We need a holder that carries a 1 in bore shell mill in a size 40 (CAT40) machining centre. Job shops keep asking for one short enough for heavy facing. The cutter's seat should be no more than 50 mm in front of the gauge line, and the whole thing under 1.5 kg for the tool changer. Expect 200 N m of cutting torque and 3 kN sideways at the cutter. It must run true to 0.01 mm and be balanced to G2.5 at 15,000 rpm without the cutter. Coolant comes at up to 70 bar, through the spindle centre on some machines and the flange on others, and one holder has to serve both. People change cutters with a standard hand tool, and a bruised cutter drive mustn't scrap the holder.

The machine side is ASME B5.50: 7:24 taper, 44.45 mm at the gauge line and 68.25 long; 63.5 mm flange from 3.2 to 19.05 mm with the 60 degree gripper groove at 11.1; two lug slots 16.3 wide with floors 24.9 and 22.5 mm from the axis; 5/8-11 pull stud, which the customer buys. Stay within 44.45 mm across from the flange to 35 mm. Flange coolant arrives at two opposite points on a 54 mm circle, 110 degrees round from the shallower slot. That slot also takes a 10 x 4.5 mm data chip. The cutter has a 3/8 in slot across its back, 5.5 mm deep, and a clamping seat round the bore, 19 mm in front of its back face, in a 35 mm recess.

We'd sell about 5,000 a year at a middle price: properly accurate, but not a premium holder. We're a normal toolholder firm with machining, grinding, EDM and heat treatment in house, and outside foundries, forges, sintering firms, platers and fastener stockists.

**Design reasoning**

## What the cutter and the machine ask

Positions are measured from the gauge line, positive toward the cutter. The machine side is fixed by the standard, so my freedom starts in front of the flange.

- **Torque, 200 N m.** Friction on the cutter's seat cannot carry it. With 25 kN of clamping, a friction of 0.1 and a mean radius of 22 mm it holds 25,000 × 0.1 × 0.022 = 55 N m. The cutter's slot has to be driven positively.
- **Side force, 3 kN.** I take it at the end of the pilot, the worst place on it.
- **Coolant, 70 bar.** Two feeds must reach one outlet, and the unused one must be shut.
- **Balance.** G2.5 at 15,000 rpm allows 2.5 / 1,571 = 0.0016 mm of offset, or 2.0 g mm on 1.25 kg. The unequal lug slots alone exceed that many times over.

## How short the nose can be

The gripper needs its room up to 35 mm. The collar behind the cutter must then hold a drive slot 4.6 mm deep and enough thread under it for an M4 screw. A collar 9.45 mm thick does both and puts the cutter's face at 44.45 mm, which is 1.75 in. The next quarter inch, 50.8 mm, would break the limit.

The neck is 41.5 mm across. At the flange the side force bends it with 3,000 × 42.4 = 127 N m, or 18 MPa, and the torque adds 14 MPa of shear. The mass limit does not force me to hollow it out.

## Choices weighed

| Question | Option | Verdict |
|---|---|---|
| Driving the cutter | Tenons in one piece with the collar | They stand in the grinding wheel's way across the face, and a bruised one scraps the body |
| | **Two loose keys in collar slots** | The face is ground without them, and they are replaced with a hex key |
| Clamping the cutter | Bolt from the rear | The pull stud occupies that end |
| | Nut on a threaded nose | The thread must stick out past the cutter's seat, and the nut needs a special spanner |
| | **Wide-headed screw in the pilot** | Short, and turned with a hex key |
| Body blank | Bar, 66.5 mm | 3.6 kg for a body of about 1.2 kg: some 12 tonnes of chips a year |
| | **Forging** | Follows the taper and flange; 5,000 a year can carry the dies |
| Closing the coolant cross drillings | Threaded M4 plugs | Wider than the groove's 3.8 mm root, so they cut toward the gripper's flanks |
| | **1/8 in balls, pressed and staked** | Fit within the root |

## Centring and clamping

The pilot is 25.39 mm across, 1 in h6, and 17 mm long. A relief at its root, 24.6 mm across, gives the grinding wheel somewhere to run out. It also sinks 0.2 mm into the collar face, so the edge of the cutter's bore cannot ride on a corner.

The cutter's clamping seat lies 2 mm in front of the pilot's end, so the screw's 30 mm head lands on the cutter first. The 1/2-20 thread then engages over about 18.5 mm. At 66 N m, which is 220 N on a 300 mm wrench, it clamps with 66 / (0.21 × 0.0127) = 25 kN. Over the 80.7 mm² left in the screw's undercut that is 310 MPa.

The pilot's root is the nose's weakest section. Bending gives 3,000 × 17.1 / 1,360 = 38 MPa, and clamping adds at most 25,000 / 349 = 72 MPa. That is about 110 MPa together, against a yield of some 550 MPa in this steel's uncased core. The 38 MPa alternates as the holder turns; tripled for the notches it is 114 MPa, against a fatigue limit near 300 MPa.

## Driving through two keys

The keys sit 24 mm from the axis, so each carries 200 / (2 × 0.024) = 4.2 kN. Behind the corner relief and the chamfers, each slot wall touches its key over 7.4 × 4.0 mm, which gives 140 MPa. The keys are 45 HRC and the collar's case 58 HRC, so the replaceable piece bruises first.

The force acts above the slot and tries to tip the key. If face friction helps with nothing, the lever is about 4.15 mm to the wall's reaction and the same from screw to floor edge, so the M4 screw sees about 4.2 kN. Tightened to 4 N m it holds about 4 / (0.2 × 0.004) = 5 kN. This is why I choose class 12.9. But preload set by torque scatters by about a quarter, down to 3.75 kN, and one key carrying everything would ask 8.3 kN of its screw. So the hold isn't shown: a firmer key fastening, and the share each key takes, must be worked out before release.

## Two coolant feeds, one outlet

Centre feed runs through the stud and the bore and leaves by a 4 mm hole in the arbor screw. Flange feed enters two holes slanted 45 degrees from the flange's back face. These meet two 3 mm radial drillings that run from the groove's root into the bore. Together the drillings have 14.1 mm² against the outlet's 12.6 mm², so they do not choke it.

M4 set screws shut the inlets for centre feed. For flange feed they come out and a solid stud closes the rear. The balls close the radial drillings for good. At 70 bar each sees 7 × 7.8 = 55 N, held by a 0.03 mm press fit and a staked lip.

## Cancelling the unequal slots

The deeper lug slot leaves the opposite side heavy by 16.3 × 15.85 × (24.9² − 22.5²) / 2 = 14,700 mm⁴, or 115 g mm. The chip pocket is on the heavy side and takes back 64 g mm. Four shallow holes in the flange's back face, either side of the shallower slot, take about 51 g mm. What remains is manufacturing scatter, removed on the balancing machine.

## Materials and processes

| Piece | No. | Material | Process | What it asks of the shape |
|---|---|---|---|---|
| Body | 1 | 20MnCr5, case 0.8 mm at 58 HRC | Forged, turned, milled, case hardened, ground between centres, balanced | Groove, slots and bores left solid in the blank; a centre seat at each end; run-outs for the wheel; radii at roots |
| Arbor screw | 1 | 42CrMo4, 39 HRC | Turned from bar, socket broached, hardened, blasted | Thread relief; chip room under the socket |
| Drive key | 2 | 42CrMo4, 45 HRC | Milled from square bar, hardened, flanks ground, blackened | Plain parallel flanks, chamfered edges |
| Key screw | 2 | ISO 4762 M4 × 10, class 12.9 | Bought | Counterbore for the head |
| Inlet screw | 2 | ISO 4026 M4 × 4 | Bought | Square spot face on the slant |
| Plug ball | 2 | Bearing ball, 1/8 in | Bought | Reamed seat with a step |

The taper and cutter seat need a hard skin, but threads and ball seats must stay soft: hard threads chip, and a hard mouth cannot be staked. Stop-off paint keeps the carbon out there. Taper, pilot and collar face are ground in one holding, because the 0.01 mm runout depends on all three sharing an axis.

## Order of assembly

1. Deburr and flush the passages.
2. Press in both balls and stake them.
3. Fit the inlet screws with removable sealant and test for leaks.
4. Seat the keys and tighten their screws.
5. Run in the oiled arbor screw.
6. Check runout and balance.

## Check against the brief

| Target | Verdict |
|---|---|
| Cutter seat within 50 mm | Met: 44.45 mm |
| Under 1.5 kg | Met: about 1.25 kg |
| Machine side to ASME B5.50 | Met in size; the ground taper's fit to be tested |
| Cutter's slot and recess | Met: keys 9.50 mm wide and 4.9 mm proud, screw head 30 mm |
| Gripper room, 44.45 mm across up to 35 mm | Met: 41.5 mm, 43.1 mm at the collar's fillet |
| 200 N m and 3 kN | Not yet shown. With the keys sharing evenly and the side force at the pilot's end: 140 MPa on the key slot walls, about 110 MPa at the pilot's root. The key screws' hold, uneven sharing and the cutter's overhang to be worked out, then tested |
| Both coolant feeds | Met by layout; sealing at 70 bar to be tested |
| True to 0.01 mm | To be tested |
| G2.5 at 15,000 rpm | To be tested on each holder, with the chip pocket empty |
| Data chip | Met: pocket 10 × 4.6 mm |
| Standard hand tool | Met: 3/8 in hex key |
| Bruised drive replaceable | Met: one screw per key |
| Middle price | Not costed |

Besides the key screws' hold, these weak spots remain:

- Only 1.7 mm of steel separates each inlet's thread from the ball seat. The inlet circle and the gripper groove leave little room for more.
- The soft threads depend on the stop-off paint, so thread hardness is checked on the first batch.
- The slots are balanced with the chip pocket empty. Each gram of chip sits 22.6 mm off the axis and adds about 23 g mm, far over the 2.0 g mm allowed, so a holder with a chip must be balanced again. This stays open: it must be settled whether holders are sold with chips fitted and what these weigh, so that the four holes can be resized.
- The coolant jet leaves on the axis. A cutter with its own channels needs a slotted screw.
- Each key has only 0.85 mm of wall beside its screw's counterbore.
- An overtightened pull stud can swell the taper, and a fretted taper scraps the body. A tightening torque for the stud must still be set and given to the customer.

design.py (build123d, millimetres) builds the pieces and their assembly, and ends with product, the parts list, where each made piece names the folder of its shop programs. Its other words: bodies: what moves as one, the first standing still; joins: how the copies of a body hold; joints: a tree, each at 0 in the pose drawn; stops: copies that meet at the end of a range; order: each copy with the way it comes from, and how far; show: about six seconds of the product at work; stands: false if it is held, hung or bolted down; mounted: what a wall, door or bench holds; set: formed after fitting; comes_out: pulls right out; spins: how it spins; part_of: the larger machine; yearly: how many are made in a year; spec: the ratings, loads, sizes and flows of such a product.

FILE: design.py
"""CAT40 shell mill arbor, 1 in pilot, 1.75 in gauge length, coolant form AD/B."""

from math import radians, sqrt, tan

from build123d import *


# The body's z runs from the gauge line toward the cutter. Drive slots lie on x, keys on y.
# Shank: ASME B5.50 CAT40, taper 7:24
GAUGE_D, TAPER, TAPER_L = 44.45, 7 / 24, 68.25
TAPER_END = 0.5  # the cone runs on past the gauge line
RUNOUT_D, RUNOUT_Z = 43.8, 1.8  # wheel run-out behind the flange
FLANGE_D, FLANGE_BACK, FLANGE_FRONT = 63.5, 3.2, 19.05
GROOVE_Z, GROOVE_W, GROOVE_ANGLE, ROOT_D, ROOT_W = 11.1, 7.05, 60, 56.3, 3.8
ROOT_R, GROOVE_EDGE = 0.5, 0.25
SLOT_W, HIGH_FLOOR, LOW_FLOOR, SLOT_R, SLOT_CHAMFER = 16.3, 24.9, 22.5, 1, 0.5
DIP_R, DIP_FLAT = 1.6, 1.6  # the U-shaped chamfer where the groove ends in a slot's wall
CHIP_D, CHIP_DEPTH = 10, 4.6  # DIN 69873 data chip pocket, its depth
STUD_D, STUD_PITCH, STUD_CORE, STUD_DEPTH = 15.875, 25.4 / 11, 13.5, 36  # 5/8-11 UNC for the pull stud, 29 of it full
STUD_SEAT_D, STUD_SEAT_DEPTH = 16.5, 5
CENTRE_ANGLE, TAIL_CENTRE_D, NOSE_CENTRE_D = 60, 18.5, 15.5  # seats for the grinder's centres

# Nose: ASME B94.19 shell mill with a 1 in bore and a 3/8 in slot
NECK_D, COLLAR_D, COLLAR_BACK, FACE_Z = 41.5, 60, 35, 44.45
PILOT_D, PILOT_L = 25.39, 17  # 1 in, h6
RELIEF_D, RELIEF_L, RELIEF_RAMP, RELIEF_R = 24.6, 2.2, 0.5, 0.6  # undercut at the pilot's root
DISH_D, DISH_ANGLE = 30, 5  # it sinks 0.2 into the face; its run-out is as flat as the insert's lead
ARBOR_D, ARBOR_PITCH, ARBOR_CORE, ARBOR_DEPTH = 12.7, 1.27, 11.5, 30  # 1/2-20 UNF
ARBOR_SEAT_D, ARBOR_SEAT_DEPTH = 13.2, 3.5  # keeps the thread's start off the centre seat
EDGE, CHAMFER, FILLET = 0.4, 0.8, 0.8

# Drive keys and their ISO 4762 screws
KEY_W, KEY_L, KEY_H, KEY_PLAY, KEY_CHAMFER = 9.5, 11, 9.5, 0.1, 0.6  # the play is in the slot, which is left as milled
KEY_AT, KEY_SUNK, KEY_FLOOR_R = 24, 4.6, 0.5
CORNER_D, CORNER_SPAN = 3, 11.8  # corner relief across the slot's inner end
KEY_HOLE, KEY_BORE, KEY_BORE_DEPTH = 4.5, 7.8, 4.3
M4_D, M4_PITCH, M4_CORE = 4, 0.7, 3.3  # tapped through the collar
CAP_D, CAP_H, CAP_L, CAP_HEX = 7, 4, 10, 3

# Flange coolant: two cross drillings shut by staked balls, fed by slanted inlets with ISO 4026 screws
CROSS_ANGLE, BALL_D, BALL_SUNK = 110, 3.175, 0.1
MOUTH_D, MOUTH_DEPTH = 3.7, 0.2
STAKE_DEPTH, LIP_D = 0.6, 2.7  # a ring punch sinks the mouth and closes a lip over the ball
SEAT_D, SEAT_DEPTH = BALL_D - 0.03, 2.25  # reamed and kept soft; the ball is pressed down to the step
CROSS_D, CROSS_DEPTH = 3, 23
INLET_CIRCLE, INLET_SLANT, INLET_DEPTH, INLET_THREAD = 54, 45, 10.5, 7.4  # form B inlets
SPOT_D, SPOT_DEPTH = 4.2, 2.2  # a square start for drill, tap and screw
GRUB_L, GRUB_HEX = 4, 2
BALANCE_D, BALANCE_DEPTH, BALANCE_CIRCLE, BALANCE_ANGLES = 5.5, 3, 52, (-51, -33, 33, 51)  # offset the unequal slots

# Arbor screw
HEAD_D, HEAD_H = 30, 10
SOCKET_AF, SOCKET_MOUTH = 9.6, 11.4  # for a 3/8 in hex key
SOCKET_DEPTH, SOCKET_DRILL, SOCKET_DRILL_DEPTH = 7, 9.7, 7.6
SHANK_L, UNDERCUT_D, UNDERCUT_L, TIP_CHAMFER, COOLANT_D = 25, 10.9, 3, 1, 4

DRILL_POINT = 118
ROLL, SCREW_TURN = 19, 10

NOSE_Z = FACE_Z + PILOT_L
KEY_FLOOR, KEY_SLOT_W = FACE_Z - KEY_SUNK, KEY_W + KEY_PLAY
BALL_DEPTH = BALL_SUNK + BALL_D / 2
FLANK_D = FLANGE_D - (GROOVE_W - ROOT_W) / tan(radians(GROOVE_ANGLE / 2))
THREAD_START = UNDERCUT_L + ARBOR_D - UNDERCUT_D  # under the arbor screw's head
SLOT_MOUTH = sqrt(FLANGE_D**2 - SLOT_W**2) / 2 - SLOT_CHAMFER
DIP_FOOT = sqrt(ROOT_D**2 - SLOT_W**2) / 2 - SLOT_CHAMFER + DIP_R
# The U's outline lies DIP_R outside these points (x, z)
DIP = [(x, GROOVE_Z + side * (DIP_FLAT / 2 + (x - DIP_FOOT) * tan(radians(GROOVE_ANGLE / 2))))
       for x, side in ((FLANGE_D / 2, -1), (DIP_FOOT, -1), (DIP_FOOT, 1), (FLANGE_D / 2, 1))]

# Each hole's mouth; the hole runs along the place's -z
KEY_SEATS = [Rot(Z=a) * Pos(0, KEY_AT, KEY_FLOOR) for a in (0, 180)]
CROSSINGS = [Rot(Z=CROSS_ANGLE + a) * Pos(ROOT_D / 2, 0, GROOVE_Z) * Rot(Y=90) for a in (0, 180)]
INLETS = [Rot(Z=CROSS_ANGLE + a) * Pos(INLET_CIRCLE / 2, 0, FLANGE_BACK) * Rot(Y=180 - INLET_SLANT) for a in (0, 180)]
BALANCERS = [Rot(Z=a) * Pos(BALANCE_CIRCLE / 2, 0, FLANGE_BACK) * Rot(Y=180) for a in BALANCE_ANGLES]


def taper_r(z):
    return (GAUGE_D + TAPER * z) / 2


def dish_z(d):
    return FACE_Z - (DISH_D - d) / 2 * tan(radians(DISH_ANGLE))


def point_length(d):
    return d / 2 / tan(radians(DRILL_POINT / 2))


def drilling(d, depth):
    """A drilled hole with its point, from z = 0 downward."""
    with BuildPart() as hole:
        with BuildSketch(Plane.XZ):
            Polygon((0, 0), (0, -depth - point_length(d)), (d / 2, -depth), (d / 2, 0), align=None)
        revolve(axis=Axis.Z)
    return hole.part


def corners(sketch, *points):
    return [sketch.vertices().sort_by_distance(point)[0] for point in points]


def drive_slot(floor):
    """The room of one drive slot, on +x, chamfered at the rim, the front and the groove."""
    rim, wall = FLANGE_D / 2, SLOT_W / 2
    with BuildPart() as room:
        with BuildSketch(Plane.XZ.offset(wall)):
            Polygon(*DIP[::-1], align=None)
            offset(amount=DIP_R)
        extrude(amount=2 * SLOT_CHAMFER, taper=45)
        mirror(about=Plane.XZ)
        with BuildSketch(Plane.XY.offset(FLANGE_FRONT - EDGE)) as slot:
            Polygon((floor, 0), (rim, 0), (rim, wall + rim - SLOT_MOUTH), (SLOT_MOUTH, wall), (floor, wall), align=None)
            fillet(corners(slot, (floor, wall)), SLOT_R)
            mirror(about=Plane.XZ)
        extrude(amount=FLANGE_BACK + EDGE - FLANGE_FRONT)
        extrude(slot.sketch, EDGE, taper=-45)
    return room.part


def key_slot():
    """The room for one key, about its screw, with the floor at z = 0."""
    with BuildPart() as room:
        with BuildSketch(), Locations((0, -KEY_L / 2)):
            SlotOverall(CORNER_SPAN, CORNER_D, align=(Align.CENTER, Align.MIN))
        extrude(amount=KEY_SUNK)
        fillet(room.edges().group_by(Axis.Z)[0], KEY_FLOOR_R)
        with BuildSketch(Plane.XZ.offset((KEY_L - CORNER_D) / 2)) as channel:
            Rectangle(KEY_SLOT_W, KEY_SUNK, align=(Align.CENTER, Align.MIN))
            fillet(channel.vertices().group_by(Axis.Y)[0], KEY_FLOOR_R)
        extrude(amount=-KEY_L)
    return room.part


def plug_hole(staked):
    """One cross drilling with its ball seat, from the groove's root at z = 0 downward."""
    top = (Align.CENTER, Align.CENTER, Align.MAX)
    with BuildPart() as room:
        with Locations((0, 0, ROOT_R)):
            if staked:
                Cylinder(MOUTH_D / 2, ROOT_R + STAKE_DEPTH, align=top)
                Cylinder(LIP_D / 2, ROOT_R + BALL_DEPTH, align=top)
            else:
                add(drilling(MOUTH_D, ROOT_R + MOUTH_DEPTH))
                Cylinder(SEAT_D / 2, ROOT_R + BALL_DEPTH, align=top)
        with Locations((0, 0, -BALL_DEPTH)):
            Cylinder(SEAT_D / 2, SEAT_DEPTH - BALL_DEPTH, align=top)
            add(drilling(CROSS_D, CROSS_DEPTH - BALL_DEPTH))
            Sphere(SEAT_D / 2, arc_size1=0, align=(Align.CENTER, Align.CENTER, Align.MIN))
    return room.part


def make_body(staked=True):
    flange, collar, pilot, neck = FLANGE_D / 2, COLLAR_D / 2, PILOT_D / 2, NECK_D / 2
    small_end, relief = (taper_r(-TAPER_L), -TAPER_L), (RELIEF_D / 2, dish_z(RELIEF_D))
    mouths = [(flange, GROOVE_Z + side * GROOVE_W / 2) for side in (-1, 1)]
    roots = [(ROOT_D / 2, GROOVE_Z + side * ROOT_W / 2) for side in (-1, 1)]
    with BuildPart() as body:
        with BuildSketch(Plane.XZ) as half:
            Polygon(
                (0, -TAPER_L), small_end, (taper_r(TAPER_END), TAPER_END),
                (RUNOUT_D / 2, RUNOUT_Z), (RUNOUT_D / 2, FLANGE_BACK), (flange, FLANGE_BACK),
                mouths[0], (FLANK_D / 2, GROOVE_Z - ROOT_W / 2), *roots, (FLANK_D / 2, GROOVE_Z + ROOT_W / 2), mouths[1],
                (flange, FLANGE_FRONT), (neck, FLANGE_FRONT), (neck, COLLAR_BACK), (collar, COLLAR_BACK), (collar, FACE_Z),
                (DISH_D / 2, FACE_Z), relief, (RELIEF_D / 2, FACE_Z + RELIEF_L - RELIEF_RAMP), (pilot, FACE_Z + RELIEF_L),
                (pilot, NOSE_Z), (0, NOSE_Z), align=None)
            fillet(corners(half, (RUNOUT_D / 2, FLANGE_BACK), (neck, FLANGE_FRONT), (neck, COLLAR_BACK)), FILLET)
            fillet(corners(half, relief), RELIEF_R)
            fillet(corners(half, *roots), ROOT_R)
            chamfer(corners(half, *mouths), GROOVE_EDGE)
            chamfer(corners(half, (flange, FLANGE_BACK), (flange, FLANGE_FRONT), (collar, FACE_Z), (collar, COLLAR_BACK)), EDGE)
            chamfer(corners(half, small_end, (pilot, NOSE_Z)), CHAMFER)
        revolve(axis=Axis.Z)

        # Through bore with a centre seat at each end: stud thread behind, arbor thread in front
        with Locations(Pos(Z=-TAPER_L) * Rot(Y=180)):
            CounterSinkHole(STUD_SEAT_D / 2, TAIL_CENTRE_D / 2, STUD_SEAT_DEPTH, CENTRE_ANGLE)
            Hole(STUD_D / 2, STUD_DEPTH)
            add(drilling(STUD_CORE, TAPER_L), mode=Mode.SUBTRACT)
        with Locations((0, 0, NOSE_Z)):
            CounterSinkHole(ARBOR_SEAT_D / 2, NOSE_CENTRE_D / 2, ARBOR_SEAT_DEPTH, CENTRE_ANGLE)
            Hole(ARBOR_D / 2, ARBOR_DEPTH)
            Hole(ARBOR_CORE / 2, NOSE_Z)

        # Drive slots with chamfered mouths, and the chip pocket
        add(drive_slot(HIGH_FLOOR), mode=Mode.SUBTRACT)
        add(Rot(Z=180) * drive_slot(LOW_FLOOR), mode=Mode.SUBTRACT)
        with Locations(Pos(HIGH_FLOOR, 0, GROOVE_Z) * Rot(Y=90)):
            Hole(CHIP_D / 2, CHIP_DEPTH)
        chamfer(body.edges(Select.LAST).filter_by(GeomType.CIRCLE).sort_by(Axis.X)[-1], SLOT_CHAMFER)

        # Key slots, open to the rim, each with a tapped hole through the collar
        with Locations(*KEY_SEATS):
            add(key_slot(), mode=Mode.SUBTRACT)
            Hole(M4_D / 2, KEY_FLOOR - COLLAR_BACK)

        with Locations(*CROSSINGS):
            add(plug_hole(staked), mode=Mode.SUBTRACT)
        with Locations(*INLETS):
            add(drilling(M4_CORE, INLET_DEPTH), mode=Mode.SUBTRACT)
            CounterBoreHole(M4_D / 2, SPOT_D / 2, SPOT_DEPTH, INLET_THREAD)
        with Locations(*BALANCERS):
            add(drilling(BALANCE_D, BALANCE_DEPTH), mode=Mode.SUBTRACT)
    return body.part


def make_drive_key():
    with BuildPart() as key:
        with BuildSketch() as plan:
            Rectangle(KEY_W, KEY_L)
            chamfer(plan.vertices(), KEY_CHAMFER)
        extrude(amount=KEY_H)
        chamfer(key.edges().filter_by(Plane.XY), KEY_CHAMFER)
        with Locations((0, 0, KEY_H)):
            CounterBoreHole(KEY_HOLE / 2, KEY_BORE / 2, KEY_BORE_DEPTH)
    return key.part


def make_arbor_screw():
    """The head stands on z = 0."""
    head, shank, undercut = HEAD_D / 2, ARBOR_D / 2, UNDERCUT_D / 2
    with BuildPart() as screw:
        with BuildSketch(Plane.XZ) as half:
            Polygon(
                (0, -SHANK_L), (shank, -SHANK_L), (shank, -THREAD_START), (undercut, -UNDERCUT_L),
                (undercut, 0), (head, 0), (head, HEAD_H), (0, HEAD_H), align=None)
            fillet(corners(half, (undercut, 0)), FILLET)
            chamfer(corners(half, (head, 0), (head, HEAD_H)), CHAMFER)
            chamfer(corners(half, (shank, -SHANK_L)), TIP_CHAMFER)
        revolve(axis=Axis.Z)
        with Locations((0, 0, HEAD_H)):
            CounterSinkHole(COOLANT_D / 2, SOCKET_MOUTH / 2, counter_sink_angle=120)
            add(drilling(SOCKET_DRILL, SOCKET_DRILL_DEPTH), mode=Mode.SUBTRACT)
        with BuildSketch(Plane.XY.offset(HEAD_H)):
            RegularPolygon(SOCKET_AF / 2, 6, major_radius=False)
        extrude(amount=-SOCKET_DEPTH, mode=Mode.SUBTRACT)
    return screw.part


def make_key_screw():
    with BuildPart() as screw:
        Cylinder(CAP_D / 2, CAP_H, align=(Align.CENTER, Align.CENTER, Align.MIN))
        chamfer(screw.edges().sort_by(Axis.Z)[-1], EDGE)
        Cylinder(M4_D / 2, CAP_L, align=(Align.CENTER, Align.CENTER, Align.MAX))
        chamfer(screw.edges().sort_by(Axis.Z)[0], EDGE)
        with BuildSketch(Plane.XY.offset(CAP_H)):
            RegularPolygon(CAP_HEX / 2, 6, major_radius=False)
        extrude(amount=-CAP_H / 2, mode=Mode.SUBTRACT)
    return screw.part


def make_inlet_screw():
    with BuildPart() as screw:
        Cylinder(M4_D / 2, GRUB_L, align=(Align.CENTER, Align.CENTER, Align.MAX))
        chamfer(screw.edges().sort_by(Axis.Z)[0], EDGE)
        with BuildSketch():
            RegularPolygon(GRUB_HEX / 2, 6, major_radius=False)
        extrude(amount=-GRUB_L / 2, mode=Mode.SUBTRACT)
    return screw.part


def make_plug_ball():
    with BuildPart() as ball:
        Sphere(BALL_D / 2)
    return ball.part


POSE = Pos(Z=FLANGE_D / 2) * Rot(X=ROLL) * Rot(Y=-90)


def at(place):
    return list((POSE * place).position)


def outward(place):
    return list(Plane(POSE * place).z_dir)


if __name__ == "__main__":
    key, key_screw, inlet_screw, ball = make_drive_key(), make_key_screw(), make_inlet_screw(), make_plug_ball()
    assembly = Compound(children=[
        POSE * make_body(),  # Body-1
        POSE * Pos(Z=NOSE_Z) * Rot(Z=SCREW_TURN) * make_arbor_screw(),  # Arbor screw-1
        *[POSE * seat * key for seat in KEY_SEATS],  # Drive key
        *[POSE * seat * Pos(Z=KEY_H - KEY_BORE_DEPTH) * key_screw for seat in KEY_SEATS],  # Key screw
        *[POSE * inlet * Pos(Z=-SPOT_DEPTH) * inlet_screw for inlet in INLETS],  # Inlet screw
        *[POSE * crossing * Pos(Z=-BALL_DEPTH) * ball for crossing in CROSSINGS],  # Plug ball
    ])

NOSE = Pos(Z=NOSE_Z)
FORWARD = outward(NOSE)
TURNS_OUT, COOLANT_BAR = 20, 70
KEY_FORCE = round(200e3 / (2 * KEY_AT))  # 200 N m shared by both keys

product = {
    "name": "CAT40 shell mill arbor, 1 in x 1.75 in",
    "yearly": 5000,
    "pieces": {
        # Taper, flange rim and flanks, collar face and pilot are ground, the rest is matt
        "Body": {"folder": "body", "material": "case-hardening steel 20MnCr5", "finish": "ground steel", "set": True, "threads": [
            {"male": False, "d": ARBOR_D, "pitch": ARBOR_PITCH, "from": [0, 0, NOSE_Z - ARBOR_SEAT_DEPTH], "to": [0, 0, NOSE_Z - ARBOR_DEPTH]},
            {"male": False, "d": STUD_D, "pitch": STUD_PITCH, "from": [0, 0, STUD_SEAT_DEPTH - TAPER_L], "to": [0, 0, STUD_DEPTH - TAPER_L]}]},
        "Arbor screw": {"folder": "arbor_screw", "material": "alloy steel 42CrMo4", "finish": "blasted steel", "threads": [
            {"male": True, "d": ARBOR_D, "pitch": ARBOR_PITCH, "from": [0, 0, -THREAD_START], "to": [0, 0, -SHANK_L]}]},
        "Drive key": {"folder": "drive_key", "material": "alloy steel 42CrMo4", "finish": "blackened steel"},
        "Key screw": {"bought": f"ISO4762 M4x{CAP_L}", "finish": "blackened steel"},  # class 12.9, tightened to 4 N m
        "Inlet screw": {"bought": f"ISO4026 M4x{GRUB_L}", "finish": "blackened steel"},
        "Plug ball": {"bought": f"BALL {BALL_D}"},
    },
    "bodies": {"holder": ["Body-1"], "screw": ["Arbor screw-1"]},
    "joins": [
        *[[f"Plug ball-{n}", "Body-1", "press"] for n in (1, 2)],
        *[["Body-1", f"Plug ball-{n}", "stake"] for n in (1, 2)],
        # Removable thread sealant seals and locks these; both come out for flange feed
        *[[f"Inlet screw-{n}", "Body-1", "glue"] for n in (1, 2)],
    ],
    "joints": [{"name": "clamp", "type": "screw", "on": "holder", "moves": "screw", "at": at(NOSE), "axis": FORWARD,
                "pitch": ARBOR_PITCH, "range": [0, 360 * TURNS_OUT], "comes_out": True}],
    # The stop of the bare holder; with a cutter the head lands on the cutter about 2 mm earlier
    "stops": [{"joint": "clamp", "at": 0, "between": ["Arbor screw-1", "Body-1"]}],
    "order": [
        {"put": ["Body-1"]},
        *[{"put": [f"Plug ball-{n}"], "from": outward(place), "travel": 10} for n, place in enumerate(CROSSINGS, 1)],
        *[{"put": [f"Inlet screw-{n}"], "from": outward(place), "travel": 12} for n, place in enumerate(INLETS, 1)],
        {"put": ["Drive key-1", "Drive key-2"], "from": FORWARD, "travel": 25},
        {"put": ["Key screw-1", "Key screw-2"], "from": FORWARD, "travel": 30},
        {"put": ["Arbor screw-1"], "from": FORWARD, "travel": 30},
    ],
    "spins": {"axis": FORWARD, "at": at(NOSE)},  # the machine's spindle carries and turns it
    "show": [{"move": {"clamp": 360 * TURNS_OUT}, "seconds": 2.5}, {"move": {"clamp": 0}, "seconds": 2.5},
             {"move": {"spin": 720}, "seconds": 2}],
    "stands": False,
    "mounted": ["Body-1"],  # drawn into the spindle's taper by a pull stud that is sold apart
    "part_of": "machining centre",
    "spec": {
        "size": [TAPER_L + NOSE_Z + HEAD_H, FLANGE_D, FLANGE_D],
        "grams": 1250,
        "mates": [["Body-1", "CAT40 holder"], ["Body-1", "CAT40 stud seat"], ["Body-1", "shell mill 1 in arbor"]],
        "work": [{"drive": "clamp", "by": "arm", "out": "clamp", "travel": 360 * TURNS_OUT}],  # by hex key; 66 N m clamps with 25 kN
        "loads": [
            {"on": "Body-1", "newtons": 3000, "way": [0, 1, 0], "at": at(NOSE)},  # side cut
            {"on": "Arbor screw-1", "newtons": 25000, "way": FORWARD, "at": at(NOSE)},  # clamping
            *[{"on": f"Drive key-{n}", "newtons": KEY_FORCE, "way": outward(seat * Rot(Y=-90)), "at": at(seat * Pos(KEY_W / 2, 0, (KEY_SUNK + KEY_H) / 2))}
              for n, seat in enumerate(KEY_SEATS, 1)],
            {"in": "Body-1", "bar": COOLANT_BAR},
        ],
        # Centre feed; flange feed, with the inlet screws out, joins it through the cross drillings
        "flows": [{"of": "coolant", "bar": COOLANT_BAR, "in": at(Pos(Z=1 - TAPER_L)), "out": at(Pos(Z=NOSE_Z + HEAD_H - 1)), "bore": 3.5}],
    },
}
